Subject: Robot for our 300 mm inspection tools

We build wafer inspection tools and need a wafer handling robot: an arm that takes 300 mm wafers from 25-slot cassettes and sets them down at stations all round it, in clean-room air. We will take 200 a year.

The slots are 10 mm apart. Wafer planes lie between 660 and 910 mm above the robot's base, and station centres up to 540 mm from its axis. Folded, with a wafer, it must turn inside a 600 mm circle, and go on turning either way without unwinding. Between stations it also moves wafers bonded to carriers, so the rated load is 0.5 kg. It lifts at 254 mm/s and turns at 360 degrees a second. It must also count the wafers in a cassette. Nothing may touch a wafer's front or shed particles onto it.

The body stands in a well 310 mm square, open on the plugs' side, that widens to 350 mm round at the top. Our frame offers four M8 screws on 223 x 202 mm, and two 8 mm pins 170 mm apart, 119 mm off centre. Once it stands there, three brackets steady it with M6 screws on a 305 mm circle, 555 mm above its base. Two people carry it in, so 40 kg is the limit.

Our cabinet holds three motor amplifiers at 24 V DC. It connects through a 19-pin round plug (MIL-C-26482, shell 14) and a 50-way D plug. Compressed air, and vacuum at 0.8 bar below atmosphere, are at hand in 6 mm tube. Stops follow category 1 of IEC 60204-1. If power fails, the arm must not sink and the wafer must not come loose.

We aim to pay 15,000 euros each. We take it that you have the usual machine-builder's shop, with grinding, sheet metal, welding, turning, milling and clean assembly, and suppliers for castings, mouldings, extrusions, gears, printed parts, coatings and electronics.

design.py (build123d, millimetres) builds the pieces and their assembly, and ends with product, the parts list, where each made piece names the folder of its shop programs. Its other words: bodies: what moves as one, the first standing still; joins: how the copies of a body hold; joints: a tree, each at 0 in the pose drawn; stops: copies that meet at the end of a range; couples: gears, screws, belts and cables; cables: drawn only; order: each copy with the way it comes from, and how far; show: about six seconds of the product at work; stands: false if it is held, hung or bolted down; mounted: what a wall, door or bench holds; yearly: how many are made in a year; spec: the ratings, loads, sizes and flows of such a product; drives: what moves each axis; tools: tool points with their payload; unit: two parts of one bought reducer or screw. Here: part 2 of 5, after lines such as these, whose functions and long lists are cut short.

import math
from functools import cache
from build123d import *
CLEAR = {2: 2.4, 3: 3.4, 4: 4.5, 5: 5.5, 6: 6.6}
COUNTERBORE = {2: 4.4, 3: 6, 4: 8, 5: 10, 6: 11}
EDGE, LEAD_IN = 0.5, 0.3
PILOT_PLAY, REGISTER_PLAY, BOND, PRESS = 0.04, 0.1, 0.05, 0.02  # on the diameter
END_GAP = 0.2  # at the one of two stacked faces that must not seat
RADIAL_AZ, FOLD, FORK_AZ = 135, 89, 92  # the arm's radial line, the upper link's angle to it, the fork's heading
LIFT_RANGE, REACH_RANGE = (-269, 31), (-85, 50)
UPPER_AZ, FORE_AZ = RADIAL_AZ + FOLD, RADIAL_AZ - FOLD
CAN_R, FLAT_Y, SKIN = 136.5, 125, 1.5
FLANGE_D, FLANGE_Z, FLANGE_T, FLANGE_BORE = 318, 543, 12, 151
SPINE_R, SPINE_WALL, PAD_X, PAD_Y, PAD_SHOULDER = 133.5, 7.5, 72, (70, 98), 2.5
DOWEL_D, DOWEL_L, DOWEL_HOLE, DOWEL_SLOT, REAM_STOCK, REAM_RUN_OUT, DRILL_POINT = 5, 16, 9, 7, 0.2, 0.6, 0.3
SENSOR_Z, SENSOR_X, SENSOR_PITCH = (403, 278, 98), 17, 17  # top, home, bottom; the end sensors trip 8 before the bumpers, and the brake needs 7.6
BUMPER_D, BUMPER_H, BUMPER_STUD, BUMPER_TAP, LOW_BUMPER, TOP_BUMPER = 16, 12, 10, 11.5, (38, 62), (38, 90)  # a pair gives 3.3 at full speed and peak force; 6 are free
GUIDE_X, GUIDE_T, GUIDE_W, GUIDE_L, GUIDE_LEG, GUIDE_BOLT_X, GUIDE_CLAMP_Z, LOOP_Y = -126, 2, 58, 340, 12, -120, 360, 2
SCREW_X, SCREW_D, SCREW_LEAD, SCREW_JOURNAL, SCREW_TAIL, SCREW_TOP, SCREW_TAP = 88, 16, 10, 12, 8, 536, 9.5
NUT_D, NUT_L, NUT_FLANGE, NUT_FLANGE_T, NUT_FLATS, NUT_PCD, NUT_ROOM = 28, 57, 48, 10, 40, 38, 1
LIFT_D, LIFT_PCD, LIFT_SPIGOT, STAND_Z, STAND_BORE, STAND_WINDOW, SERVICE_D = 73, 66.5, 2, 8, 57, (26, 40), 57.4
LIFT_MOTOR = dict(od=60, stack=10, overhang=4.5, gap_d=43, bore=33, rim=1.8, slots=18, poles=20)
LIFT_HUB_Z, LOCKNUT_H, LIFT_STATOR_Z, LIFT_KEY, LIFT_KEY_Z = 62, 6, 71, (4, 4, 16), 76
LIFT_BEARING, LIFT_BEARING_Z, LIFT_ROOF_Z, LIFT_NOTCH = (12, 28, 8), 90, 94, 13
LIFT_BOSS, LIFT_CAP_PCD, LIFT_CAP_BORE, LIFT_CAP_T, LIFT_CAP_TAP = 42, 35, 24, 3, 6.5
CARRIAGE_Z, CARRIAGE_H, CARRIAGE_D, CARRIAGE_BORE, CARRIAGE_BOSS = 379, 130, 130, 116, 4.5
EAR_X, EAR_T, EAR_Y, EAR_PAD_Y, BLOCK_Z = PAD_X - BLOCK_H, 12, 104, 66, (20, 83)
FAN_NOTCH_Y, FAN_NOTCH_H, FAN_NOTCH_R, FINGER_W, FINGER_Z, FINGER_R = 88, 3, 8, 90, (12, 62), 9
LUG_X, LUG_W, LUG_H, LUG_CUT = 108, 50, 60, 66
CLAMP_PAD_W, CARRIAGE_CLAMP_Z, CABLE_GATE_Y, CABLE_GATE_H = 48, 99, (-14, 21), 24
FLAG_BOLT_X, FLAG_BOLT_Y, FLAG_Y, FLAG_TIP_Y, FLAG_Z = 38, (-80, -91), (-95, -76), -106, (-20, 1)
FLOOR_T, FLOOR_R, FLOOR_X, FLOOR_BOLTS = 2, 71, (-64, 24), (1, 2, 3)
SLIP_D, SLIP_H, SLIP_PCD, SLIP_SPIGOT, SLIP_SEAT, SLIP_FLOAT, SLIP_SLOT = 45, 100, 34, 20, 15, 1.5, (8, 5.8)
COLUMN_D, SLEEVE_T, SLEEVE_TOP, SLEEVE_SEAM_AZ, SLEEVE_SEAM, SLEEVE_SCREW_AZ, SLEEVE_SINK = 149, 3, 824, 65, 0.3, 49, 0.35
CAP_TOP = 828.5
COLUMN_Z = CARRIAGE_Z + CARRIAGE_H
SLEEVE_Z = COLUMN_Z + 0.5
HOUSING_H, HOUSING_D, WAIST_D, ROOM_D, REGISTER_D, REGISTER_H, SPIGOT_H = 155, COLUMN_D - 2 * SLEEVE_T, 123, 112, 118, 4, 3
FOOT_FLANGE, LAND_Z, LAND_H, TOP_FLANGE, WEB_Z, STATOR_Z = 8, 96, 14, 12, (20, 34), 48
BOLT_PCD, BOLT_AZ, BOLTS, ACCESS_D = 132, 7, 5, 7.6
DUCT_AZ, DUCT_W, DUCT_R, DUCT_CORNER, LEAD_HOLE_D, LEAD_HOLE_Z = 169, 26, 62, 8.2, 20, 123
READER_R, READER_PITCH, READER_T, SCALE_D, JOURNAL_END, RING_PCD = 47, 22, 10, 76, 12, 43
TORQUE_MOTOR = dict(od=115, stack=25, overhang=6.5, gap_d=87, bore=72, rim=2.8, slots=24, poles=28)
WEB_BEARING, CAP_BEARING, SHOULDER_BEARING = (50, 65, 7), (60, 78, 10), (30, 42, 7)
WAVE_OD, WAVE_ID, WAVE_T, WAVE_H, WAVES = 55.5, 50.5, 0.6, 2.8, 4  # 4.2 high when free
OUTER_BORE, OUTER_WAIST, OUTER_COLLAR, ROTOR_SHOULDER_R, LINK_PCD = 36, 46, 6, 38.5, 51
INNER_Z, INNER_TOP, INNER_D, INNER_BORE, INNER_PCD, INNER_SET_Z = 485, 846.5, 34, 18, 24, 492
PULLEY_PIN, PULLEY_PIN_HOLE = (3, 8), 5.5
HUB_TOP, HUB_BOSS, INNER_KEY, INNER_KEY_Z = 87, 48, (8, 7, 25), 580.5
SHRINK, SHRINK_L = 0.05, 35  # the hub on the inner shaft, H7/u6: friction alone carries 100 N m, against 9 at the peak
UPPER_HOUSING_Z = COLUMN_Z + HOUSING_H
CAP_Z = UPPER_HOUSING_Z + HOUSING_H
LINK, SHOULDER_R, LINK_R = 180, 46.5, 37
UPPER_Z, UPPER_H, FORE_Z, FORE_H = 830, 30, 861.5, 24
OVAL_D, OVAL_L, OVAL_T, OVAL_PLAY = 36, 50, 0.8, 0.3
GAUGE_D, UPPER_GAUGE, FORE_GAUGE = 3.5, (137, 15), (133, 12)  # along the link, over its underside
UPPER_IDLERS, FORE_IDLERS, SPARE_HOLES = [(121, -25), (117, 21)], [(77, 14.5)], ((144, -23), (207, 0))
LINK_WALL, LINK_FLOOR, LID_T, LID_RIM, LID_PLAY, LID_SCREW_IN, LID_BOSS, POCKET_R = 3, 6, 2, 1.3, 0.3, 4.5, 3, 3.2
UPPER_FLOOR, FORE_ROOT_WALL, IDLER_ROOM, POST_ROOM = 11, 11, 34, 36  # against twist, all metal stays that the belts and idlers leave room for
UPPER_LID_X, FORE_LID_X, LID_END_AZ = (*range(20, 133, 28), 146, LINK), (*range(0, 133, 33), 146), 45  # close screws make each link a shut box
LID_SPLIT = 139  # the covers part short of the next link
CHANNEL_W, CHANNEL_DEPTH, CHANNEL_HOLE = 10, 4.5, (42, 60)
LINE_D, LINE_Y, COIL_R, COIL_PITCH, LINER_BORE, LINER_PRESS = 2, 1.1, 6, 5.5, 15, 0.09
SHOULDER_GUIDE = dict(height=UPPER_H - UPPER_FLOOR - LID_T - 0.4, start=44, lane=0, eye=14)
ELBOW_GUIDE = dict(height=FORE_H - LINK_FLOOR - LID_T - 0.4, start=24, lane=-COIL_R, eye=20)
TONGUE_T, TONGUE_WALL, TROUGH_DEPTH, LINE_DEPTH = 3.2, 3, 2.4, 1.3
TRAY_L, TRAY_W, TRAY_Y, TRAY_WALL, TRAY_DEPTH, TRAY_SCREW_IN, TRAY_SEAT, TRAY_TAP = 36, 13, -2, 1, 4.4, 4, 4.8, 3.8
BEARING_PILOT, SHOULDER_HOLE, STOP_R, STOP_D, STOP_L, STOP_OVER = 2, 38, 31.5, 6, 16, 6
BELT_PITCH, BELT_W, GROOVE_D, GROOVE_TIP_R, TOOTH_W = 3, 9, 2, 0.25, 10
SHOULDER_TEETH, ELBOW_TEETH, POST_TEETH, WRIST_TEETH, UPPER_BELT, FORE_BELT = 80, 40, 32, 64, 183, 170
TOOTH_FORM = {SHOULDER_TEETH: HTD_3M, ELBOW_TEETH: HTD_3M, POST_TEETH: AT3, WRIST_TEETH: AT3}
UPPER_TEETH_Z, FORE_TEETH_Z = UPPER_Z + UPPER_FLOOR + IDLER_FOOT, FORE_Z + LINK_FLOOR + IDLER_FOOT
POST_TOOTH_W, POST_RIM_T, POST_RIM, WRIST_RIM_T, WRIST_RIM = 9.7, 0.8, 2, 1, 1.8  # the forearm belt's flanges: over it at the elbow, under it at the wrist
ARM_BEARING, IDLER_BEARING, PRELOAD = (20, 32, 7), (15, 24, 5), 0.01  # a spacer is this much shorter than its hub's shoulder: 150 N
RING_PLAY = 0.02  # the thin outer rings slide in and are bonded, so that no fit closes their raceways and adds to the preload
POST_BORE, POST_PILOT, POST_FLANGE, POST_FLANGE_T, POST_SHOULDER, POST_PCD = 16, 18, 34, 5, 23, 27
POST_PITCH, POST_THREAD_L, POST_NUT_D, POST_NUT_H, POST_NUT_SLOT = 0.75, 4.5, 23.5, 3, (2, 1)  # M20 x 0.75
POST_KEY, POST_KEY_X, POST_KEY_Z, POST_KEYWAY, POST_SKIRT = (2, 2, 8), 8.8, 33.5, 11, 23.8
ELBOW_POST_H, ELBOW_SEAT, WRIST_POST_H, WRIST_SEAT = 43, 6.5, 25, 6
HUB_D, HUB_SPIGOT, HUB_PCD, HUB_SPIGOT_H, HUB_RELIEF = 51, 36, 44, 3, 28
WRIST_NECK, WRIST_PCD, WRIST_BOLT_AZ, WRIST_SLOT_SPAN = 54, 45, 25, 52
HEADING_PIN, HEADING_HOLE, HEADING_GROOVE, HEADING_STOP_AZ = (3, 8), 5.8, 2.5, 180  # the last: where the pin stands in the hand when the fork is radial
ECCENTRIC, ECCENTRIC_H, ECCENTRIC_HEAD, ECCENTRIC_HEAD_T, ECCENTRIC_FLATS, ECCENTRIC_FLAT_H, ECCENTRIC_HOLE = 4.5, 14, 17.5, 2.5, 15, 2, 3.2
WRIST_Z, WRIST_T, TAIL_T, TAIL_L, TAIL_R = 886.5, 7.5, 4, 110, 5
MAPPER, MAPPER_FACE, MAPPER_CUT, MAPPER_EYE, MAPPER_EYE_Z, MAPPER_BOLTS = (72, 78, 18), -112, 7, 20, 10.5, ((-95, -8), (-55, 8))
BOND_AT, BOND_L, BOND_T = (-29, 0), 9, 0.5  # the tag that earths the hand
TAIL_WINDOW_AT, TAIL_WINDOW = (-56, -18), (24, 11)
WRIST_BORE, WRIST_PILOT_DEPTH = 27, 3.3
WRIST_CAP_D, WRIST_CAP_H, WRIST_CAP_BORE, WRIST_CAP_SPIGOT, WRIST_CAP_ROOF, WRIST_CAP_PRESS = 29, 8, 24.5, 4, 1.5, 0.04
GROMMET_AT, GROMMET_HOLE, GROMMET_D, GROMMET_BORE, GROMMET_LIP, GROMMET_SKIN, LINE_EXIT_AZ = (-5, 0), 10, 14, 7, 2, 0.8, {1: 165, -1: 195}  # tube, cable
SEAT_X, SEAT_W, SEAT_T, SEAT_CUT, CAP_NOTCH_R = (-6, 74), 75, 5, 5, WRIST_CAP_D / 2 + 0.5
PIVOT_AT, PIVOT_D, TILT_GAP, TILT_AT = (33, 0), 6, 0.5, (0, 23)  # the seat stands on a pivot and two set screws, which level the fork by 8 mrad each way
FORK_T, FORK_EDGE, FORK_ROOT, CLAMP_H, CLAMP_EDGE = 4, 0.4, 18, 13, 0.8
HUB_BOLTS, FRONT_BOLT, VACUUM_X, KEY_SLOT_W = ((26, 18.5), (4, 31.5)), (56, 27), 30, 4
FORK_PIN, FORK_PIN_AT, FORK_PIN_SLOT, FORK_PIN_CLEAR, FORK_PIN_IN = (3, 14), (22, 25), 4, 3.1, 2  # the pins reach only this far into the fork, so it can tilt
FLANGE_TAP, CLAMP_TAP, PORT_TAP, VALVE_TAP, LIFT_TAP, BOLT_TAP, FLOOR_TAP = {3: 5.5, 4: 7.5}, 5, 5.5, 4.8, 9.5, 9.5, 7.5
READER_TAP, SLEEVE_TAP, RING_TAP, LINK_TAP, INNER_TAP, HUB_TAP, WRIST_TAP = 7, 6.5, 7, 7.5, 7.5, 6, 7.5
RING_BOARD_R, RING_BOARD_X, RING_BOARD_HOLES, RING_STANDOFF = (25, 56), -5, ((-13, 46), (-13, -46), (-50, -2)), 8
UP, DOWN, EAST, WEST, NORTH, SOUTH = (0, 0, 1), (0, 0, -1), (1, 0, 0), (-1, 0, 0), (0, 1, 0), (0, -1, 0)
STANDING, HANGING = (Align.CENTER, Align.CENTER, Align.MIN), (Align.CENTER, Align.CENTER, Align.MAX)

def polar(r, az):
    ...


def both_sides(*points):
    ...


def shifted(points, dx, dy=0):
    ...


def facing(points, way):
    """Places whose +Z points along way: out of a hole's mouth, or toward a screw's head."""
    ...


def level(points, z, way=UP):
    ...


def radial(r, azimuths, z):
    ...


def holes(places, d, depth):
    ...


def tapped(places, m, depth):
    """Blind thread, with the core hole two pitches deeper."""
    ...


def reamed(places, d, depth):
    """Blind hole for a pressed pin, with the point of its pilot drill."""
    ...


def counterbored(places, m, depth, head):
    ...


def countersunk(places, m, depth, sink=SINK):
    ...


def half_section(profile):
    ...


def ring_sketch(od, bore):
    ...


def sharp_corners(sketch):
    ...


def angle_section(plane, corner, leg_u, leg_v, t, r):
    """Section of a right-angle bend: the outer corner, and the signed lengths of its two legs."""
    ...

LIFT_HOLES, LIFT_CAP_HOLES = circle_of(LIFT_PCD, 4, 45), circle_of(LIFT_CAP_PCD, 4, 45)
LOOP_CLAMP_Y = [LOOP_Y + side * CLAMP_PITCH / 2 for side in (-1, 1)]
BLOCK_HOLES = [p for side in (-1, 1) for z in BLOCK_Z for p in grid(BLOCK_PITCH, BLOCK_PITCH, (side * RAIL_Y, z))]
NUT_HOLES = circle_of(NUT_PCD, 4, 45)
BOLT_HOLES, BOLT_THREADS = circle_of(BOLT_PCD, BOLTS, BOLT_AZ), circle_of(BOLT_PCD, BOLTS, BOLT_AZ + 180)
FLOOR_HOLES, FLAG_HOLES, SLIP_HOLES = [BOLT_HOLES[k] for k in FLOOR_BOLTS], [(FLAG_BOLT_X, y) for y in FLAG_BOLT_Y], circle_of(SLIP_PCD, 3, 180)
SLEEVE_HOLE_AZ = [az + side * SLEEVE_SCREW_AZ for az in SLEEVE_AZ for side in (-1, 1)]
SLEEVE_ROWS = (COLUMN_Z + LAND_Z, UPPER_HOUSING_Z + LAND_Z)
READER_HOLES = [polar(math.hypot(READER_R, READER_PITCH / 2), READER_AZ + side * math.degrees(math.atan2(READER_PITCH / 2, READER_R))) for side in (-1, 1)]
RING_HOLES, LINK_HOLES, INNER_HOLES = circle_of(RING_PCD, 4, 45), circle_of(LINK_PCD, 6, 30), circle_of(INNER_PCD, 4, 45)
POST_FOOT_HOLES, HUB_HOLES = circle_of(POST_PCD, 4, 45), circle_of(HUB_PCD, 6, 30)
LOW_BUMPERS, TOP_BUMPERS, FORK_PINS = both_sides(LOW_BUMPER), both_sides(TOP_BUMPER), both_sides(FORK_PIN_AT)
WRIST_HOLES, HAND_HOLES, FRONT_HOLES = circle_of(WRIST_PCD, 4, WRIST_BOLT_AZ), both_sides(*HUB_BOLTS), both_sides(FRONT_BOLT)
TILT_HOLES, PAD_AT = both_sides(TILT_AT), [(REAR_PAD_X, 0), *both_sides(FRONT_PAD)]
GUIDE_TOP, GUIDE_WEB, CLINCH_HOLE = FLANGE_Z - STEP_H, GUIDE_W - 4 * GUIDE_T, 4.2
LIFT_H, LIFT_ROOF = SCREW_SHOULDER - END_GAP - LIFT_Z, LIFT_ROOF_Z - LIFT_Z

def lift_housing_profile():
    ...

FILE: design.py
def make_lift_housing():
    with BuildPart() as housing:
        revolve(half_section(lift_housing_profile()), Axis.Z)
        with Locations((-LIFT_D / 2, 0, 0)):  # way out for the motor cable
            Box(20, LIFT_NOTCH, LIFT_NOTCH, align=STANDING, mode=Mode.SUBTRACT)
        holes(level(LIFT_HOLES, LIFT_ROOF), CLEAR[3], LIFT_ROOF)
        tapped(level(LIFT_CAP_HOLES, LIFT_H), 3, LIFT_CAP_TAP)
    return housing.part


def make_lift_cap():
    """Clamps the bearings' outer rings."""
    with BuildPart() as cap:
        extrude(ring_sketch(LIFT_BOSS, LIFT_CAP_BORE), amount=LIFT_CAP_T)
        holes(level(LIFT_CAP_HOLES, LIFT_CAP_T), CLEAR[3], LIFT_CAP_T)
    return cap.part


def lift_hub_profile():
    bore, seat, top = SCREW_JOURNAL / 2, (LIFT_MOTOR["bore"] - PILOT_PLAY) / 2, LIFT_BEARING_Z - LIFT_HUB_Z
    low, high = LIFT_STATOR_Z - 2 - LIFT_HUB_Z, LIFT_STATOR_Z + LIFT_MOTOR["stack"] + 2 - LIFT_HUB_Z
    return [(bore, 0, LEAD_IN), (12, 0, EDGE), (12, low), (seat, low, EDGE), (seat, high), (18.5, high), (18.5, high + 2), (10, high + 2), (10, top, LEAD_IN), (bore, top, LEAD_IN)]


LIFT_KEYWAY, INNER_KEYWAY = 7.8, 18.3  # DIN 6885, from the axis


def make_lift_hub():
    with BuildPart() as hub:
        revolve(half_section(lift_hub_profile()), Axis.Z)
        Box(LIFT_KEYWAY, LIFT_KEY[0], LIFT_BEARING_Z - LIFT_HUB_Z, align=(Align.MIN, Align.CENTER, Align.MIN), mode=Mode.SUBTRACT)
    return hub.part


def carriage_section(stock=0):
    """The extrusion: a tube with two ears for the blocks, a hollow lug for the nut, a pad for the cable clamp and five screw bosses."""
    with BuildSketch() as carriage:
        Circle(CARRIAGE_D / 2)
        with Locations((EAR_X - EAR_T, 0)):
            Rectangle(EAR_T + stock, 2 * EAR_Y, align=(Align.MIN, Align.CENTER))
        with Locations((LUG_X / 2, 0)):
            RectangleRounded(LUG_X, LUG_W, 5)
        with Locations((-CARRIAGE_D / 4, LOOP_Y)):
            Rectangle(CARRIAGE_D / 2, CLAMP_PAD_W)
        fillet([v for v in sharp_corners(carriage.sketch_local) if v.X > 0 and abs(math.hypot(v.X, v.Y) - CARRIAGE_D / 2) < 0.01], 2)
        with Locations(*BOLT_HOLES):
            Circle(CARRIAGE_BOSS)
        Circle(CARRIAGE_BORE / 2, mode=Mode.SUBTRACT)
        with Locations((SCREW_X, 0)):
            Circle((NUT_D + NUT_ROOM) / 2, mode=Mode.SUBTRACT)
    return carriage.sketch


EAR_STOCK, NUT_TAP, BUMPER_SEAT = 0.5, 12, FLANGE_Z - BUMPER_H - LIFT_RANGE[1] - CARRIAGE_Z


def finger_window():
    """Through it the encoder board's plugs are reached; across y and up z."""
    with BuildSketch() as window:
        with Locations((0, sum(FINGER_Z) / 2)):
            RectangleRounded(FINGER_W, FINGER_Z[1] - FINGER_Z[0], FINGER_R)
    return window.sketch


def fan_notch():
    """The ear clears the fan at the bottom of the stroke; across y and up z."""
    with BuildSketch() as notch:
        with Locations(((FAN_NOTCH_Y + EAR_Y) / 2, FAN_NOTCH_H - FAN_NOTCH_R)):
            SlotCenterToCenter(EAR_Y - FAN_NOTCH_Y, 2 * FAN_NOTCH_R)
    return notch.sketch


def make_carriage():
    with BuildPart() as carriage:
        extrude(carriage_section(EAR_STOCK), amount=CARRIAGE_H, dir=UP)
        with Locations(*both_sides((EAR_X, (EAR_PAD_Y + EAR_Y) / 2))):  # seats of the blocks
            Box(2 * EAR_STOCK, EAR_Y - EAR_PAD_Y, CARRIAGE_H, align=(Align.MIN, Align.CENTER, Align.MIN), mode=Mode.SUBTRACT)
        with Locations((LUG_CUT, 0, 0)):  # the lug is cut back to clear the lift drive
            Box(LUG_X, 2 * LUG_W, CARRIAGE_H - LUG_H, align=(Align.MIN, Align.CENTER, Align.MIN), mode=Mode.SUBTRACT)
        with Locations((-CARRIAGE_D / 2, sum(CABLE_GATE_Y) / 2, CARRIAGE_H)):  # gate for the cables
            Box(30, CABLE_GATE_Y[1] - CABLE_GATE_Y[0], CABLE_GATE_H, align=HANGING, mode=Mode.SUBTRACT)
        holes(level([(0, 0)], CARRIAGE_H), REGISTER_D, REGISTER_H)
        extrude(Plane.XY.offset(BUMPER_SEAT) * ring_sketch(2 * CAN_R, HOUSING_D), amount=CARRIAGE_H, dir=UP, mode=Mode.SUBTRACT)  # ears and lug end at the bumpers' seat
        extrude(Plane.YZ * finger_window(), amount=CARRIAGE_D, dir=WEST, mode=Mode.SUBTRACT)
        extrude(Plane.YZ * fan_notch(), amount=PAD_X, dir=EAST, mode=Mode.SUBTRACT)
        tapped(level(TOP_BUMPERS, BUMPER_SEAT), 4, BUMPER_TAP)
        holes(facing([(EAR_X, y, z) for y, z in BLOCK_HOLES], EAST), CLEAR[4], EAR_T)
        tapped(level(BOLT_HOLES, CARRIAGE_H), 4, BOLT_TAP)
        tapped(level(shifted(NUT_HOLES, SCREW_X), CARRIAGE_H - LUG_H, DOWN), 5, NUT_TAP)
        tapped(level(FLOOR_HOLES, 0, DOWN), 4, FLOOR_TAP)
        tapped(level(FLAG_HOLES, 0, DOWN), 3, FLOOR_TAP)
        tapped(facing([(-CARRIAGE_D / 2, y, CARRIAGE_CLAMP_Z) for y in LOOP_CLAMP_Y], WEST), 3, CLAMP_TAP)
    return carriage.part


FLAG_X, FLAG_FOOT, FLAG_RELIEF = SENSOR_X - SKIN / 2, 27, (2, -5)  # the relief beside the bend: its width, and its end


def make_flag():
    with BuildPart() as flag:
        extrude(angle_section(Plane.XZ.offset(-FLAG_Y[0]), (FLAG_X, 0), FLAG_FOOT, FLAG_Z[0], SKIN, SKIN), amount=FLAG_Y[1] - FLAG_Y[0], dir=NORTH)
        with Locations((FLAG_X, FLAG_TIP_Y, FLAG_Z[0])):  # the blade that passes through the slot sensors
            Box(SKIN, FLAG_Y[0] - FLAG_TIP_Y, FLAG_RELIEF[1] - FLAG_Z[0], align=Align.MIN)
            Box(SKIN, FLAG_Y[0] - FLAG_RELIEF[0] - FLAG_TIP_Y, FLAG_Z[1] - FLAG_Z[0], align=Align.MIN)
        holes(level(FLAG_HOLES, 0), CLEAR[3], SKIN)
    return flag.part


FLOOR_VENTS, FLOOR_VENT_D = both_sides((8, 42)), 20


def floor_outline():
    with BuildSketch() as plate:
        Circle(FLOOR_R)
        with Locations((FLOOR_X[0], 0)):
            Rectangle(FLOOR_X[1] - FLOOR_X[0], 3 * FLOOR_R, align=(Align.MIN, Align.CENTER), mode=Mode.INTERSECT)
        fillet(sharp_corners(plate.sketch_local), 3)
        with Locations(SLIP_HOLES[0]):  # the slip ring hangs on its rotor; a screw's head in this slot only keeps it from turning
            SlotOverall(*SLIP_SLOT, mode=Mode.SUBTRACT)
    return plate.sketch


def make_carriage_floor():
    with BuildPart() as floor:
        extrude(floor_outline(), amount=FLOOR_T, dir=UP)
        for d, points in ((CLEAR[4], FLOOR_HOLES), (CLINCH_HOLE, RING_BOARD_HOLES), (FLOOR_VENT_D, FLOOR_VENTS)):
            holes(level(points, FLOOR_T), d, FLOOR_T)
    return floor.part


# ---------------------------------------------------------------- column

WEB_BEARING_Z = WEB_Z[1] - WEB_BEARING[2]
SPIGOT_R = (REGISTER_D - REGISTER_PLAY) / 2


def housing_profile():
    outer, waist, room, stator, seat = HOUSING_D / 2, WAIST_D / 2, ROOM_D / 2, (TORQUE_MOTOR["od"] + BOND) / 2, (WEB_BEARING[1] + PILOT_PLAY) / 2
    low, high, top = LAND_Z - LAND_H / 2, LAND_Z + LAND_H / 2, HOUSING_H - TOP_FLANGE
    return [(room, -SPIGOT_H, LEAD_IN), (SPIGOT_R, -SPIGOT_H, EDGE), (SPIGOT_R, 0), (outer, 0, EDGE), (outer, FOOT_FLANGE), (waist, FOOT_FLANGE), (waist, low), (outer, low),
            (outer, high), (waist, high), (waist, top), (outer, top), (outer, HOUSING_H, EDGE), (REGISTER_D / 2, HOUSING_H, EDGE), (REGISTER_D / 2, HOUSING_H - REGISTER_H),
            (stator, HOUSING_H - REGISTER_H, EDGE), (stator, STATOR_Z), (room, STATOR_Z), (room, WEB_Z[1]), (seat, WEB_Z[1], LEAD_IN), (seat, WEB_BEARING_Z),
            (WEB_BEARING[1] / 2 - 2, WEB_BEARING_Z), (WEB_BEARING[1] / 2 - 2, WEB_Z[0]), (room, WEB_Z[0])]


def duct_notches():
    with BuildSketch() as ducts:
        with PolarLocations(DUCT_R, 2, DUCT_AZ):
            RectangleRounded(2 * DUCT_W, DUCT_W, DUCT_CORNER, align=(Align.MIN, Align.CENTER))
    return ducts.sketch


ACCESS_DEPTH = HOUSING_H - LAND_Z + LAND_H / 2


def make_drive_housing():
    """One for each torque motor; the upper one stands half a turn round."""
    with BuildPart() as housing:
        revolve(half_section(housing_profile()), Axis.Z)
        extrude(duct_notches(), amount=HOUSING_H, dir=UP, mode=Mode.SUBTRACT)
        holes(level(BOLT_HOLES, FOOT_FLANGE), CLEAR[4], FOOT_FLANGE)
        holes(level(BOLT_HOLES, HOUSING_H), ACCESS_D, ACCESS_DEPTH)  # for the key to those screws
        holes(level(BOLT_THREADS, HOUSING_H), 4, TOP_FLANGE)
        tapped(level(READER_HOLES, WEB_Z[0], DOWN), 3, READER_TAP)
        tapped(radial(HOUSING_D / 2, SLEEVE_HOLE_AZ, LAND_Z), 3, SLEEVE_TAP)
        holes(radial(WAIST_D / 2, (DUCT_AZ, DUCT_AZ + 180), LEAD_HOLE_Z), LEAD_HOLE_D, 8)
    return housing.part


CAP_H, CAP_HEAD = CAP_TOP - CAP_Z, 4.3
CAP_BEARING_Z = CAP_Z - SPIGOT_H


def cap_profile():
    seat, lip, top = (CAP_BEARING[1] + PILOT_PLAY) / 2, SLEEVE_TOP + SLEEVE_SEAM - CAP_Z, CAP_BEARING[2] - SPIGOT_H
    gap = CAP_BEARING[0] / 2 + 0.5
    return [(seat, -SPIGOT_H, LEAD_IN), (SPIGOT_R, -SPIGOT_H, EDGE), (SPIGOT_R, 0), (HOUSING_D / 2, 0, EDGE), (HOUSING_D / 2, lip), (COLUMN_D / 2, lip), (COLUMN_D / 2, CAP_H, 0.8),
            (gap, CAP_H, LEAD_IN), (gap, top + 0.7), (CAP_BEARING[1] / 2 - 2.5, top + 0.7), (CAP_BEARING[1] / 2 - 2.5, top), (seat, top)]


def make_column_cap():
    with BuildPart() as cap:
        revolve(half_section(cap_profile()), Axis.Z)
        counterbored(level(BOLT_HOLES, CAP_H), 4, CAP_H, CAP_HEAD)
    return cap.part


SLEEVE_H, SLEEVE_SPAN = SLEEVE_TOP - SLEEVE_Z, 180 - math.degrees(2 * SLEEVE_SEAM / COLUMN_D)


def make_sleeve_half():
    with BuildPart() as sleeve:
        with BuildSketch(Plane.XZ.rotated((0, 0, -SLEEVE_SPAN / 2))):
            with Locations((HOUSING_D / 2, 0)):
                Rectangle(SLEEVE_T, SLEEVE_H, align=Align.MIN)
        revolve(axis=Axis.Z, revolution_arc=SLEEVE_SPAN)
        countersunk([p for z in SLEEVE_ROWS for p in radial(COLUMN_D / 2, (-SLEEVE_SCREW_AZ, SLEEVE_SCREW_AZ), z - SLEEVE_Z)], 3, SLEEVE_T + 1, SLEEVE_SINK)
    return sleeve.part


ROTOR_Z = (STATOR_Z - 2, STATOR_Z + TORQUE_MOTOR["stack"] + 2)


def rotor_end(bore):
    """What both shafts share, up from the encoder's end: journal, spring's shoulder, rotor's shoulder and seat.

    The journal slides in the web bearing; a wave spring lifts the shaft against its upper bearing and so preloads both."""
    journal, seat, spring = (WEB_BEARING[0] - PRESS) / 2, (TORQUE_MOTOR["bore"] - PILOT_PLAY) / 2, WEB_Z[1] + WAVE_H
    return [(bore / 2, JOURNAL_END, LEAD_IN), (journal, JOURNAL_END, EDGE), (journal, spring), (WAVE_OD / 2, spring), (WAVE_OD / 2, ROTOR_Z[0] - 3),
            (ROTOR_SHOULDER_R, ROTOR_Z[0] - 3), (ROTOR_SHOULDER_R, ROTOR_Z[0]), (seat, ROTOR_Z[0]), (seat, ROTOR_Z[1], EDGE)]


OUTER_TOP = UPPER_Z - UPPER_HOUSING_Z
SHOULDER_BEARING_Z = UPPER_Z + BEARING_PILOT - SHOULDER_BEARING[2]
SHOULDER_SEAT = SHOULDER_BEARING_Z - END_GAP - UPPER_HOUSING_Z


def outer_shaft_profile():
    journal, shoulder, seat = (CAP_BEARING[0] + PRESS) / 2, CAP_BEARING_Z - UPPER_HOUSING_Z, SHOULDER_SEAT
    return [*rotor_end(OUTER_BORE), (OUTER_WAIST / 2, ROTOR_Z[1]), (OUTER_WAIST / 2, shoulder - OUTER_COLLAR), (journal + 2.5, shoulder - OUTER_COLLAR), (journal + 2.5, shoulder), (journal, shoulder),
            (journal, OUTER_TOP, EDGE), (SHOULDER_BEARING[1] / 2, OUTER_TOP, LEAD_IN), (SHOULDER_BEARING[1] / 2, seat), (OUTER_BORE / 2, seat)]


def make_outer_shaft():
    with BuildPart() as shaft:
        revolve(half_section(outer_shaft_profile()), Axis.Z)
        tapped(level(RING_HOLES, JOURNAL_END, DOWN), 3, RING_TAP)
        tapped(level(LINK_HOLES, OUTER_TOP), 4, LINK_TAP)
    return shaft.part


def inner_hub_profile():
    return [*rotor_end(SHOULDER_BEARING[0]), (HUB_BOSS / 2, ROTOR_Z[1]), (HUB_BOSS / 2, HUB_TOP, EDGE), (SHOULDER_BEARING[0] / 2, HUB_TOP, EDGE)]

def make_inner_hub():
    """Shrunk onto the inner shaft, so that there is no play between encoder and pulley; the key only clocks it."""
    with BuildPart() as hub:
        revolve(half_section(inner_hub_profile()), Axis.Z)
        Box(INNER_KEYWAY, INNER_KEY[0], HUB_TOP, align=(Align.MIN, Align.CENTER, Align.MIN), mode=Mode.SUBTRACT)
        tapped(level(RING_HOLES, JOURNAL_END, DOWN), 3, RING_TAP)
    return hub.part


INNER_H, INNER_KEY_DEPTH, PULLEY_PIN_AT = INNER_TOP - INNER_Z, 4, (0, INNER_PCD / 2)
INNER_KEY_X = SHOULDER_BEARING[0] / 2 - INNER_KEY_DEPTH


def inner_shaft_profile():
    bore, journal, low, high = INNER_BORE / 2, SHOULDER_BEARING[0] / 2, COLUMN_Z + HUB_TOP - INNER_Z, SHOULDER_BEARING_Z - INNER_Z
    pilot, seat = journal - PILOT_PLAY / 2, journal + SHRINK / 2
    return [(bore, SLIP_SEAT), (SLIP_SPIGOT / 2, SLIP_SEAT), (SLIP_SPIGOT / 2, 0, EDGE), (pilot, 0, EDGE), (pilot, low - SHRINK_L - 1), (seat, low - SHRINK_L), (seat, low),
            (INNER_D / 2, low), (INNER_D / 2, high), (journal, high), (journal, INNER_H, EDGE), (bore, INNER_H, LEAD_IN)]


def key_outline(key, z):
    """A parallel key, DIN 6885 A, across y and up z."""
    with BuildSketch() as seat:
        with Locations((0, z)):
            SlotOverall(key[2], key[0], rotation=90)
    return seat.sketch


def make_inner_shaft():
    with BuildPart() as shaft:
        revolve(half_section(inner_shaft_profile()), Axis.Z)
        extrude(Plane.YZ.offset(INNER_KEY_X) * key_outline(INNER_KEY, INNER_KEY_Z - INNER_Z), amount=INNER_KEY[1], dir=EAST, mode=Mode.SUBTRACT)
        tapped(level(INNER_HOLES, INNER_H), 3, INNER_TAP)
        reamed(level([PULLEY_PIN_AT], INNER_H), PULLEY_PIN[0], PULLEY_PIN_HOLE)
        holes(radial(SHOULDER_BEARING[0] / 2, [0], INNER_SET_Z - INNER_Z), 4, 8)
    return shaft.part


# ---------------------------------------------------------------- arm


def link_outline(root_r, inset=0):
    """Two round ends, LINK apart, joined by their tangents."""
    lean = 90 - math.degrees(math.asin((root_r - LINK_R) / LINK))
    (x0, y0), (x1, y1) = polar(root_r - inset, lean), polar(LINK_R - inset, lean)
    with BuildSketch() as outline:
        with BuildLine():
            ThreePointArc((x0, y0), (inset - root_r, 0), (x0, -y0))
            Line((x0, -y0), (LINK + x1, -y1))
            ThreePointArc((LINK + x1, -y1), (LINK + LINK_R - inset, 0), (LINK + x1, y1))
            Line((LINK + x1, y1), (x0, y0))
        make_face()
    return outline.sketch


def half_width(root_r, x):
    return root_r + (LINK_R - root_r) * x / LINK


LID_END = polar(LINK_R - LID_SCREW_IN, LID_END_AZ)
UPPER_LID_HOLES = both_sides(*[(x, half_width(SHOULDER_R, x) - LID_SCREW_IN) for x in UPPER_LID_X], (LINK + LID_END[0], LID_END[1]))
FORE_LID_HOLES = both_sides(*[(x, LINK_R - LID_SCREW_IN) for x in FORE_LID_X], (-LID_END[0], LID_END[1]))
LID_TAP, GAUGE_DEPTH = 5, 9


def link_pocket(root_r, lid_holes, idlers=()):
    with BuildSketch() as pocket:
        add(link_outline(root_r, LINK_WALL))
        for idler in idlers:
            with Locations(idler):
                Circle(IDLER_ROOM / 2)
        with Locations(*lid_holes):
            Circle(LID_BOSS, mode=Mode.SUBTRACT)
        fillet(sharp_corners(pocket.sketch_local), POCKET_R)
    return pocket.sketch


def upper_pocket():
    return link_pocket(SHOULDER_R, UPPER_LID_HOLES)


def fore_pocket():
    """It narrows with the belt toward the elbow."""
    return link_pocket(LINK_R - FORE_ROOT_WALL + LINK_WALL, FORE_LID_HOLES, FORE_IDLERS)


def oblong(near_end, far_end, width):
    """A slot on the link's centre line; its ends are measured back from the outer joint."""
    with BuildSketch() as slot:
        with Locations((LINK - (near_end + far_end) / 2, 0)):
            SlotCenterToCenter(far_end - near_end, width)
    return slot.sketch


def gauge_hole(root_r, gauge):
    """For the belt's tension gauge."""
    return facing([(gauge[0], -half_width(root_r, gauge[0]) - 0.5, gauge[1])], SOUTH)


def tray_holes(start, lane, **_):
    return [(start + x, lane + TRAY_Y) for x in (TRAY_SCREW_IN, TRAY_L - TRAY_SCREW_IN)]


def link_body(root_r, height, floor, pocket, lid_holes, gauge):
    """A link as a tub: rebate for the cover, pocket, and under the outer joint the oval with the lines' channel."""
    with BuildPart() as link:
        extrude(link_outline(root_r), amount=height, dir=UP)
        chamfer(link.edges().group_by(Axis.Z)[0], EDGE)
        chamfer(link.edges().group_by(Axis.Z)[-1], LEAD_IN)
        extrude(Plane.XY.offset(height) * link_outline(root_r, LID_RIM), amount=LID_T, dir=DOWN, mode=Mode.SUBTRACT)
        extrude(Plane.XY.offset(height) * pocket, amount=height - floor, dir=DOWN, mode=Mode.SUBTRACT)
        extrude(oblong(0, OVAL_L, OVAL_D), amount=OVAL_T, dir=UP, mode=Mode.SUBTRACT)
        extrude(oblong(0, CHANNEL_HOLE[1], CHANNEL_W), amount=CHANNEL_DEPTH, dir=UP, mode=Mode.SUBTRACT)
        extrude(oblong(*CHANNEL_HOLE, CHANNEL_W), amount=floor, dir=UP, mode=Mode.SUBTRACT)
        holes(level([(LINK, 0)], LINK_FLOOR), POST_PILOT, LINK_FLOOR)
        countersunk(level(shifted(POST_FOOT_HOLES, LINK), OVAL_T, DOWN), 3, LINK_FLOOR - OVAL_T)
        tapped(level(lid_holes, height - LID_T), 2, LID_TAP)
        holes(gauge_hole(root_r, gauge), GAUGE_D, GAUGE_DEPTH)
    return link.part


def make_upper_link():
    with BuildPart() as link:
        add(link_body(SHOULDER_R, UPPER_H, UPPER_FLOOR, upper_pocket(), UPPER_LID_HOLES, UPPER_GAUGE))
        holes(level([(LINK, 0)], UPPER_FLOOR), POST_ROOM, UPPER_FLOOR - LINK_FLOOR)  # for the post's flange
        holes(level([*UPPER_IDLERS, *SPARE_HOLES], UPPER_FLOOR), 3, UPPER_FLOOR)
        tapped(level(tray_holes(**SHOULDER_GUIDE), UPPER_FLOOR), 2, TRAY_TAP)
        holes(level([(0, 0)], UPPER_FLOOR), SHOULDER_HOLE, UPPER_FLOOR)
        holes(level([(0, 0)], 0, DOWN), SHOULDER_BEARING[1], BEARING_PILOT)
        counterbored(level(LINK_HOLES, UPPER_FLOOR), 4, UPPER_FLOOR, UPPER_FLOOR - LINK_FLOOR)
        holes(level([(-STOP_R, 0)], UPPER_FLOOR), STOP_D - PRESS, UPPER_FLOOR)
    return link.part


HEAD_ROOM = 3.2  # counterbore for an M3 head


def make_forearm():
    with BuildPart() as link:
        add(link_body(LINK_R, FORE_H, LINK_FLOOR, fore_pocket(), FORE_LID_HOLES, FORE_GAUGE))
        holes(level(FORE_IDLERS, LINK_FLOOR), 3, LINK_FLOOR)
        tapped(level(tray_holes(**ELBOW_GUIDE), LINK_FLOOR), 2, TRAY_TAP)
        holes(level([(0, 0)], LINK_FLOOR), HUB_SPIGOT, LINK_FLOOR)
        counterbored(level(HUB_HOLES, LINK_FLOOR), 3, LINK_FLOOR, HEAD_ROOM)
    return link.part


def cover_outline(root_r, hub_d=None):
    """The long cover, which lifts off for tightening the belt; or, with a hub's diameter, the short one round the outer joint."""
    with BuildSketch() as outline:
        add(link_outline(root_r, LID_RIM + LID_PLAY))
        with Locations((LID_SPLIT + (LID_PLAY if hub_d else -LID_PLAY) / 2, 0)):
            Rectangle(2 * LINK, LINK, align=(Align.MIN if hub_d else Align.MAX, Align.CENTER), mode=Mode.INTERSECT)
        if hub_d:
            with Locations((LINK, 0)):
                Circle(hub_d / 2 + 0.5, mode=Mode.SUBTRACT)  # this gap seals the joint
    return outline.sketch


def cover_holes(lid_holes, hub_d=None):
    return [(x, y) for x, y in lid_holes if (x > LID_SPLIT) == bool(hub_d)]


def link_cover(root_r, lid_holes, hub_d=None):
    with BuildPart() as cover:
        extrude(cover_outline(root_r, hub_d), amount=LID_T, dir=UP)
        countersunk(level(cover_holes(lid_holes, hub_d), LID_T), 2, LID_T)
    return cover.part


def make_upper_link_cover():
    return link_cover(SHOULDER_R, UPPER_LID_HOLES)


def make_elbow_cover():
    return link_cover(SHOULDER_R, UPPER_LID_HOLES, HUB_D)


def make_forearm_cover():
    return link_cover(LINK_R, FORE_LID_HOLES)


def make_wrist_cover():
    return link_cover(LINK_R, FORE_LID_HOLES, WRIST_NECK)


def line_guide(height, start, lane, eye):
    """Stands on a link's floor and reaches over the pulley: an eye on the axis, a trough for both lines, and a tray for their plug and union."""
    trough, front = 4 * LINE_Y, (Align.MIN, Align.CENTER)
    with BuildPart() as guide:
        with BuildSketch(Plane.XY.offset(height)):
            Circle(eye / 2 + TONGUE_WALL)
            with Locations((0, lane)):
                Rectangle(start, TRAY_W + 2 * TRAY_Y, align=front)
            Circle(eye / 2, mode=Mode.SUBTRACT)
        extrude(amount=-TONGUE_T)
        with Locations((start, lane + TRAY_Y, 0)):
            Box(TRAY_L, TRAY_W, height, align=(*front, Align.MIN))
        with Locations((start + TRAY_WALL, lane + TRAY_Y, height)):
            Box(TRAY_L, TRAY_W - 2 * TRAY_WALL, TRAY_DEPTH, align=(*front, Align.MAX), mode=Mode.SUBTRACT)
        with Locations((0, lane, height)):
            Box(start + TRAY_WALL, trough, TROUGH_DEPTH, align=(*front, Align.MAX), mode=Mode.SUBTRACT)
        counterbored(level(tray_holes(start, lane), height - TRAY_DEPTH), 2, height - TRAY_DEPTH, height - TRAY_DEPTH - TRAY_SEAT)
    return guide.part


def make_shoulder_guide():
    return line_guide(**SHOULDER_GUIDE)


def make_elbow_guide():
    return line_guide(**ELBOW_GUIDE)


def make_oval_cover():
    with BuildPart() as cover:
        with BuildSketch():
            SlotCenterToCenter(OVAL_L, OVAL_D - 2 * OVAL_PLAY)
        extrude(amount=OVAL_T)
    return cover.part


# ---------------------------------------------------------------- arm joints; a pulley's z = 0 is the lower end of its teeth


def pitch_r(teeth):
    return teeth * BELT_PITCH / (2 * math.pi)


def tip_r(teeth):
    return round(pitch_r(teeth) - TOOTH_FORM[teeth]["pld"], 2)


def groove_r(teeth):
    """To the centre of a groove's round bottom."""
    return tip_r(teeth) - TOOTH_FORM[teeth]["depth"] + GROOVE_D / 2


def tip_az(teeth):
    """From a groove's middle to the centre of the rounding at its mouth."""
    groove, tip, apart = groove_r(teeth), tip_r(teeth) - GROOVE_TIP_R, GROOVE_D / 2 + GROOVE_TIP_R
    if flank := TOOTH_FORM[teeth]["flank"]:
        return flank + math.degrees(math.asin((apart - groove * math.sin(math.radians(flank))) / tip))
    return math.degrees(math.acos((groove ** 2 + tip ** 2 - apart ** 2) / (2 * groove * tip)))


def groove_side(teeth):
    """The centre of the rounding at a groove's mouth, and the way from there square through the flank."""
    centre, flank = Vector(polar(tip_r(teeth) - GROOVE_TIP_R, tip_az(teeth))), TOOTH_FORM[teeth]["flank"]
    return centre, Vector(polar(1, flank - 90)) if flank else (Vector(groove_r(teeth), 0) - centre).normalized()


def grooves(teeth):
    """Round-bottomed grooves whose mouths are rounded into the rim; AT3 has a straight flank between the two."""
    bottom, (centre, inward) = Vector(groove_r(teeth), 0), groove_side(teeth)
    foot, rim = bottom - inward * GROOVE_D / 2, centre.normalized()
    with BuildSketch() as groove:
        with BuildLine():
            flank, mouth, beyond = centre + inward * GROOVE_TIP_R, centre + rim * GROOVE_TIP_R, centre + rim
            RadiusArc(bottom - Vector(GROOVE_D / 2, 0), foot, GROOVE_D / 2)
            if TOOTH_FORM[teeth]["flank"]:
                Line(foot, flank)
            ThreePointArc(flank, centre + (inward + rim).normalized() * GROOVE_TIP_R, mouth)
            Polyline(mouth, beyond, (beyond.X, 0))
            mirror(about=Plane.XZ)
        make_face()
    with BuildSketch() as cuts:
        with PolarLocations(0, teeth):
            add(groove.sketch)
    return cuts.sketch


SHOULDER_WEB = (INNER_TOP - UPPER_TEETH_Z, INNER_TOP - UPPER_TEETH_Z + 3.5)
STOP_ARC = (180 + REACH_RANGE[0] - STOP_OVER, REACH_RANGE[1] - REACH_RANGE[0] + 2 * STOP_OVER)  # start, span
STOP_GROOVE_W, STOP_GROOVE_TOP = STOP_D + 0.5, 5


def shoulder_pulley_profile():
    seat, tip, skirt = (SHOULDER_BEARING[0] + PILOT_PLAY) / 2, tip_r(SHOULDER_TEETH), UPPER_Z + BEARING_PILOT + END_GAP - UPPER_TEETH_Z
    return [(seat, skirt, LEAD_IN), (INNER_D / 2, skirt), (INNER_D / 2, -1), (tip + 1.1, -1), (tip + 1.1, 0), (tip, 0), (tip, TOOTH_W, LEAD_IN), (16, TOOTH_W, LEAD_IN),
            (16, SHOULDER_WEB[1]), (INNER_BORE / 2, SHOULDER_WEB[1], LEAD_IN), (INNER_BORE / 2, SHOULDER_WEB[0]), (seat, SHOULDER_WEB[0])]


def arc_slot(r, start, span, width):
    with BuildSketch() as slot:
        with BuildLine():
            arc = CenterArc((0, 0), r, start, span)
        SlotArc(arc, width)
    return slot.sketch


def make_shoulder_pulley():
    with BuildPart() as pulley:
        revolve(half_section(shoulder_pulley_profile()), Axis.Z)
        extrude(grooves(SHOULDER_TEETH), amount=TOOTH_W, dir=UP, mode=Mode.SUBTRACT)
        extrude(Plane.XY.offset(-1) * arc_slot(STOP_R, *STOP_ARC, STOP_GROOVE_W), amount=STOP_GROOVE_TOP + 1, dir=UP, mode=Mode.SUBTRACT)  # hard stop of the reach
        holes(level(INNER_HOLES, SHOULDER_WEB[1]), CLEAR[3], SHOULDER_WEB[1] - SHOULDER_WEB[0])
        holes(level([PULLEY_PIN_AT], SHOULDER_WEB[1]), PULLEY_PIN[0], SHOULDER_WEB[1] - SHOULDER_WEB[0])
    return pulley.part


def post_profile(height, seat):
    """z = 0 is its seat in the link, and the ledge on which its liner stands."""
    pilot, bore, low = (POST_PILOT - PILOT_PLAY) / 2, (POST_BORE - LINER_PRESS) / 2, CHANNEL_DEPTH - LINK_FLOOR
    return [(bore, 0), (LINER_BORE / 2, 0), (LINER_BORE / 2, low, LEAD_IN), (pilot, low, LEAD_IN), (pilot, 0),
            (POST_FLANGE / 2, 0, LEAD_IN), (POST_FLANGE / 2, POST_FLANGE_T, LEAD_IN), (POST_SHOULDER / 2, POST_FLANGE_T),
            (POST_SHOULDER / 2, seat), (ARM_BEARING[0] / 2, seat), (ARM_BEARING[0] / 2, height, LEAD_IN), (bore, height, LEAD_IN)]


def joint_post(height, seat):
    """The lines coil in its lined bore; its top is threaded for the nut that clamps the bearings."""
    with BuildPart() as post:
        revolve(half_section(post_profile(height, seat)), Axis.Z)
        holes(level(POST_FOOT_HOLES, POST_FLANGE_T), 3, POST_FLANGE_T)
    return post.part


def make_elbow_post():
    with BuildPart() as post:
        add(joint_post(ELBOW_POST_H, ELBOW_SEAT))
        extrude(Plane.YZ.offset(POST_KEY_X) * key_outline(POST_KEY, POST_KEY_Z), amount=POST_KEY[1], dir=EAST, mode=Mode.SUBTRACT)
    return post.part


def make_wrist_post():
    return joint_post(WRIST_POST_H, WRIST_SEAT)


def make_elbow_liner():
    return make_tube(POST_BORE, LINER_BORE, ELBOW_POST_H)


def make_wrist_liner():
    return make_tube(POST_BORE, LINER_BORE, WRIST_POST_H)


ELBOW_HUB_FACE = FORE_Z - UPPER_TEETH_Z
ELBOW_HUB_H = ELBOW_HUB_FACE + HUB_SPIGOT_H


def bearing_pair(low, high):
    """A hub's bore from the top down: two seats and the shoulder between them."""
    seat, width = (ARM_BEARING[1] + RING_PLAY) / 2, ARM_BEARING[2]
    return [(seat, high, LEAD_IN), (seat, high - width), (HUB_RELIEF / 2, high - width), (HUB_RELIEF / 2, low + width), (seat, low + width), (seat, low, LEAD_IN)]


def elbow_hub_profile():
    tip, spigot = tip_r(ELBOW_TEETH), (HUB_SPIGOT - PILOT_PLAY) / 2
    return [(tip, 0, LEAD_IN), (tip, TOOTH_W), (HUB_D / 2, TOOTH_W, LEAD_IN), (HUB_D / 2, ELBOW_HUB_FACE, LEAD_IN), (spigot, ELBOW_HUB_FACE), (spigot, ELBOW_HUB_H, LEAD_IN),
            *bearing_pair(0, ELBOW_HUB_H)]


def make_elbow_hub():
    with BuildPart() as hub:
        revolve(half_section(elbow_hub_profile()), Axis.Z)
        extrude(grooves(ELBOW_TEETH), amount=TOOTH_W, dir=UP, mode=Mode.SUBTRACT)
        tapped(level(HUB_HOLES, ELBOW_HUB_FACE), 3, HUB_TAP)
    return hub.part


POST_NUT_SEAT, POST_PULLEY_LOW = TOOTH_W - POST_NUT_H, FORE_Z + HUB_SPIGOT_H - FORE_TEETH_Z


def post_pulley_profile():
    seat, tip, room, top = (ARM_BEARING[0] + PILOT_PLAY) / 2, tip_r(POST_TEETH), (POST_NUT_D + 0.5) / 2, POST_TOOTH_W + POST_RIM_T
    return [(seat, POST_PULLEY_LOW, LEAD_IN), (POST_SKIRT / 2, POST_PULLEY_LOW), (POST_SKIRT / 2, 0), (tip, 0, LEAD_IN), (tip, POST_TOOTH_W), (tip + POST_RIM, POST_TOOTH_W),
            (tip + POST_RIM, top), (room, top, LEAD_IN), (room, POST_NUT_SEAT), (seat, POST_NUT_SEAT)]


def make_post_pulley():
    with BuildPart() as pulley:
        revolve(half_section(post_pulley_profile()), Axis.Z)
        extrude(grooves(POST_TEETH), amount=POST_TOOTH_W, dir=UP, mode=Mode.SUBTRACT)
        Box(POST_KEYWAY, POST_KEY[0], 2 * POST_NUT_SEAT, align=(Align.MIN, Align.CENTER, Align.CENTER), mode=Mode.SUBTRACT)
    return pulley.part


WRIST_FACE, WRIST_BEARING_Z = WRIST_Z - FORE_TEETH_Z, FORE_Z + LINK_FLOOR + WRIST_SEAT


def wrist_pulley_profile():
    tip, spigot, top, low = tip_r(WRIST_TEETH), (HUB_SPIGOT - PILOT_PLAY) / 2, WRIST_FACE + HUB_SPIGOT_H, WRIST_BEARING_Z - FORE_TEETH_Z
    return [(tip + WRIST_RIM, -WRIST_RIM_T), (tip + WRIST_RIM, 0), (tip, 0), (tip, TOOTH_W, LEAD_IN), (WRIST_NECK / 2, TOOTH_W), (WRIST_NECK / 2, WRIST_FACE, LEAD_IN),
            (spigot, WRIST_FACE), (spigot, top, LEAD_IN), *bearing_pair(low, top), (POST_FLANGE / 2 + 2, low), (POST_FLANGE / 2 + 2, -WRIST_RIM_T, LEAD_IN)]


def heading_pin_at():
    """Clocked to the pulley's grooves, through the forearm's belt."""
    return polar(WRIST_PCD / 2, RADIAL_AZ + HEADING_STOP_AZ - WRIST_AZ)


def make_wrist_pulley():
    """Open above its teeth: the belt drops in between them and the pocket's wall, with 1.7 to spare."""
    with BuildPart() as pulley:
        revolve(half_section(wrist_pulley_profile()), Axis.Z)
        extrude(grooves(WRIST_TEETH), amount=TOOTH_W, dir=UP, mode=Mode.SUBTRACT)
        tapped(level(WRIST_HOLES, WRIST_FACE), 3, WRIST_TAP)
        holes(level([heading_pin_at()], WRIST_FACE), HEADING_PIN[0] - PRESS, HEADING_HOLE)
        holes(level([heading_pin_at()], WRIST_FACE), HEADING_PIN[0] - REAM_STOCK, HEADING_HOLE + REAM_RUN_OUT)
    return pulley.part


def post_nut_profile(bore=ARM_BEARING[0]):
    return [(bore / 2, 0), (POST_NUT_D / 2, 0), (POST_NUT_D / 2, POST_NUT_H, LEAD_IN), (bore / 2, POST_NUT_H)]


def make_post_nut():
    """Slotted for a tube spanner, so that nothing stands in the lines' way."""
    with BuildPart() as nut:
        revolve(half_section(post_nut_profile()), Axis.Z)
        with Locations(*[Pos(0, 0, POST_NUT_H) * Rot(0, 0, az) for az in (0, 90)]):
            Box(2 * POST_NUT_D, *POST_NUT_SLOT, align=HANGING, mode=Mode.SUBTRACT)
    return nut.part


ELBOW_SPACER_H, WRIST_SPACER_H = (height - 2 * ARM_BEARING[2] - PRELOAD for height in (ELBOW_HUB_H, WRIST_Z + HUB_SPIGOT_H - WRIST_BEARING_Z))


def spacer_profile(height):
    """Between the inner rings of two angular contact bearings, back to back; the nut closes the gap that it leaves, and so preloads them."""
    bore = ARM_BEARING[0] / 2 + 0.05
    return [(bore, 0), (POST_SHOULDER / 2, 0), (POST_SHOULDER / 2, height), (bore, height, LEAD_IN)]


def make_elbow_spacer():
    with BuildPart() as spacer:
        revolve(half_section(spacer_profile(ELBOW_SPACER_H)), Axis.Z)
    return spacer.part


def make_wrist_spacer():
    with BuildPart() as spacer:
        revolve(half_section(spacer_profile(WRIST_SPACER_H)), Axis.Z)
    return spacer.part


ECCENTRIC_D = IDLER_BEARING[0] + 0.006  # k5
ECCENTRIC_PROFILE = [(0, 0), (ECCENTRIC_D / 2, 0, LEAD_IN), (ECCENTRIC_D / 2, ECCENTRIC_H - ECCENTRIC_HEAD_T), (ECCENTRIC_HEAD / 2, ECCENTRIC_H - ECCENTRIC_HEAD_T),
                     (ECCENTRIC_HEAD / 2, ECCENTRIC_H, LEAD_IN), (0, ECCENTRIC_H)]


def make_eccentric():
    """Turned by its flats until the belt is tight, then clamped by its screw; it gives or takes 1.6 of belt or more."""
    with BuildPart() as eccentric:
        revolve(half_section(ECCENTRIC_PROFILE), Axis.Z)
        with Locations(*both_sides((0, ECCENTRIC_FLATS / 2 + 1))):
            with Locations((0, 0, ECCENTRIC_H)):
                Box(ECCENTRIC_HEAD, 2, ECCENTRIC_FLAT_H, align=HANGING, mode=Mode.SUBTRACT)
        holes(level([(-ECCENTRIC, 0)], ECCENTRIC_H), ECCENTRIC_HOLE, ECCENTRIC_H)
    return eccentric.part


class Belt:
    """The pitch line round the two pulleys of a link and behind its idlers. One pulley's grooves are given; the other's follow from the belt."""

    def __init__(self, teeth, root_teeth, end_teeth, screws, known, known_az):
        self.teeth, self.form, self.counts, slack, tight = teeth, TOOTH_FORM[root_teeth], {0: root_teeth, LINK: end_teeth}, -90, 90
        for _ in range(40):  # turn the eccentrics inward until the belt is taut
            turn = (slack + tight) / 2
            self.turns = [180 - turn if y < 0 else 180 + turn for _, y in screws]
            self.idlers = [shifted([screw], *polar(ECCENTRIC, az))[0] for screw, az in zip(screws, self.turns)]
            self.lay((0, 0, pitch_r(root_teeth)), (LINK, 0, pitch_r(end_teeth)), [(x, y, -IDLER_BEARING[1] / 2 - self.form["back"]) for x, y in self.idlers])
            slack, tight = (turn, tight) if self.length < teeth * BELT_PITCH else (slack, turn)
        start, heading, r = self.arrival[known]
        self.first = start + r * (math.radians(known_az + 90) - heading)

    def lay(self, root, end, idlers):
        wheels = [root, *[idler for idler in idlers if idler[1] < 0], end, *[idler for idler in idlers if idler[1] > 0]]
        pairs = list(zip(wheels, wheels[1:] + wheels[:1]))
        headings = [math.atan2(b[1] - a[1], b[0] - a[0]) + math.asin((a[2] - b[2]) / math.dist(a[:2], b[:2])) for a, b in pairs]
        self.runs, self.arrival, self.length = [], {}, 0
        for (a, b), heading, onward in zip(pairs, headings, headings[1:] + headings[:1]):
            straight = math.sqrt(math.dist(a[:2], b[:2]) ** 2 - (a[2] - b[2]) ** 2)
            wrap = abs(b[2]) * (math.copysign(1, b[2]) * (onward - heading) % (2 * math.pi))
            self.runs += [(self.length, straight, a, heading, False), (self.length + straight, wrap, b, heading, True)]
            self.arrival[b[0]] = (self.length + straight, heading, b[2])
            self.length += straight + wrap

    def point(self, s, out):
        start, _, (x, y, r), heading, curved = [run for run in self.runs if run[0] <= s % self.length][-1]
        along = s % self.length - start
        heading, along = (heading + along / r, 0) if curved else (heading, along)
        return x + (r + out) * math.sin(heading) + along * math.cos(heading), y - (r + out) * math.cos(heading) + along * math.sin(heading)

    def groove_az(self, x):
        start, heading, r = self.arrival[x]
        step = 360 / self.counts[x]
        return (math.degrees(heading + (self.first - start) / r) - 90 + step / 2) % step - step / 2


UPPER_RUN = Belt(UPPER_BELT, SHOULDER_TEETH, ELBOW_TEETH, UPPER_IDLERS, LINK, FORE_AZ - UPPER_AZ)
FORE_RUN = Belt(FORE_BELT, POST_TEETH, WRIST_TEETH, FORE_IDLERS, 0, UPPER_AZ - FORE_AZ)
THETA_AZ, WRIST_AZ = UPPER_AZ + UPPER_RUN.groove_az(0), FORE_AZ + FORE_RUN.groove_az(LINK)


def make_belt(run):
    tooth = [(-u, depth) for u, depth in run.form["tooth"][::-1]] + list(run.form["tooth"])
    with BuildPart() as belt:
        with BuildSketch():
            with BuildLine():
                for start, length, _, _, curved in run.runs:
                    a, middle, b = (run.point(start + share * length, run.form["back"]) for share in (0, 0.5, 1))
                    ThreePointArc(a, middle, b) if curved else Line(a, b)
            make_face()
            Polygon(*[run.point(run.first + k * BELT_PITCH + u, -run.form["pld"] - depth) for k in range(run.teeth) for u, depth in tooth], align=None, mode=Mode.SUBTRACT)
        extrude(amount=BELT_W)
    return belt.part


# ---------------------------------------------------------------- hand

WRIST_SLOT_AZ = [45 - WRIST_SLOT_SPAN / 2 + 90 * k for k in range(4)]
KEY_SLOT_AZ = (WRIST_SLOT_AZ[0], WRIST_SLOT_AZ[-1])


def key_slots():
    """A key reaches the two front wrist screws through them at any heading; the other two lie open."""
    with BuildSketch() as slots:
        for start in KEY_SLOT_AZ:
            add(arc_slot(WRIST_PCD / 2, start, WRIST_SLOT_SPAN, KEY_SLOT_W))
    return slots.sketch


def heading_groove():
    """It carries one slot on, under the plate. With its end against the wrist pulley's pin, the fork points along the radial line."""
    end = HEADING_STOP_AZ + math.degrees((CLEAR[3] - HEADING_PIN[0]) / WRIST_PCD)
    return arc_slot(WRIST_PCD / 2, end, WRIST_SLOT_AZ[2] - end, CLEAR[3])


def tail_outline():
    with BuildSketch() as tail:
        Rectangle(TAIL_L, 2 * LINK_R, align=(Align.MAX, Align.CENTER))
        fillet(tail.vertices().group_by(Axis.X)[0], TAIL_R)
    return tail.sketch


def tail_window():
    with BuildSketch() as window:
        with Locations(TAIL_WINDOW_AT):
            RectangleRounded(*TAIL_WINDOW, POCKET_R)
    return window.sketch


def make_wrist_plate():
    with BuildPart() as plate:
        extrude(tail_outline(), amount=TAIL_T, dir=UP)
        extrude(tail_window(), amount=TAIL_T, dir=UP, mode=Mode.SUBTRACT)
        Cylinder(LINK_R, WRIST_T, align=STANDING)
        holes(level([(0, 0)], WRIST_T), WRIST_BORE, WRIST_T)
        holes(level([(0, 0)], 0, DOWN), HUB_SPIGOT, WRIST_PILOT_DEPTH)  # the lip over it roofs the bearing
        extrude(heading_groove(), amount=HEADING_GROOVE, dir=UP, mode=Mode.SUBTRACT)
        for start in WRIST_SLOT_AZ:  # the fork's heading is set in these slots
            extrude(arc_slot(WRIST_PCD / 2, start, WRIST_SLOT_SPAN, CLEAR[3]), amount=WRIST_T, dir=UP, mode=Mode.SUBTRACT)
            extrude(Plane.XY.offset(WRIST_T) * arc_slot(WRIST_PCD / 2, start, WRIST_SLOT_SPAN, COUNTERBORE[3]), amount=HEAD_ROOM, dir=DOWN, mode=Mode.SUBTRACT)
        holes(level([*HAND_HOLES, BOND_AT], WRIST_T), 3, WRIST_T)
        holes(level(FORK_PINS, WRIST_T), FORK_PIN[0] - PRESS, WRIST_T)
        countersunk(level(MAPPER_BOLTS, 0, DOWN), 3, TAIL_T)
    return plate.part


def wrist_cap_profile():
    spigot, bore, ceiling = (WRIST_BORE + WRIST_CAP_PRESS) / 2, WRIST_CAP_BORE / 2, WRIST_CAP_H - WRIST_CAP_ROOF
    return [(0, ceiling), (bore, ceiling), (bore, -WRIST_CAP_SPIGOT), (spigot, -WRIST_CAP_SPIGOT, LEAD_IN), (spigot, 0),
            (WRIST_CAP_D / 2, 0), (WRIST_CAP_D / 2, WRIST_CAP_H, EDGE), (0, WRIST_CAP_H)]


def make_wrist_cap():
    """Shuts bearing, nut and coil off from the wafer; the lines leave through its grommet."""
    with BuildPart() as cap:
        revolve(half_section(wrist_cap_profile()), Axis.Z)
        holes(level([GROMMET_AT], WRIST_CAP_H), GROMMET_HOLE, WRIST_CAP_ROOF)
    return cap.part


def clamp_outline():
    with BuildSketch() as outline:
        with Locations((SEAT_X[0], 0)):
            Rectangle(SEAT_X[1] - SEAT_X[0], SEAT_W, align=(Align.MIN, Align.CENTER))
        fillet(outline.vertices().group_by(Axis.X)[-1], 1)
        chamfer(outline.vertices().group_by(Axis.X)[0], SEAT_CUT)
        with Locations((-CAP_NOTCH_R, 0)):  # round the wrist cap
            SlotCenterToCenter(2 * CAP_NOTCH_R, 2 * CAP_NOTCH_R, mode=Mode.SUBTRACT)
    return outline.sketch


def make_fork_seat():
    """Both set screws together set the fork's pitch, one against the other its roll; the four hand screws then draw it down on them."""
    with BuildPart() as seat:
        extrude(Plane.XY.offset(TILT_GAP) * clamp_outline(), amount=SEAT_T - TILT_GAP, dir=UP)
        with Locations(PIVOT_AT):
            Cylinder(PIVOT_D / 2, TILT_GAP, align=STANDING)
        holes(level(TILT_HOLES, SEAT_T), 4, SEAT_T)
        holes(level(HAND_HOLES, SEAT_T), CLEAR[3], SEAT_T)
        holes(level(FRONT_HOLES, SEAT_T), 3, SEAT_T)
        holes(level(FORK_PINS, SEAT_T), FORK_PIN_CLEAR, SEAT_T)
        extrude(key_slots(), amount=SEAT_T, dir=UP, mode=Mode.SUBTRACT)
    return seat.part


FRONT_HEAD, GLAND_D, GLAND_DEPTH, BARB_TAP, HEEL_X = 5.4, 7.2, 1.2, 4.5, FORK_ROOT - END_GAP
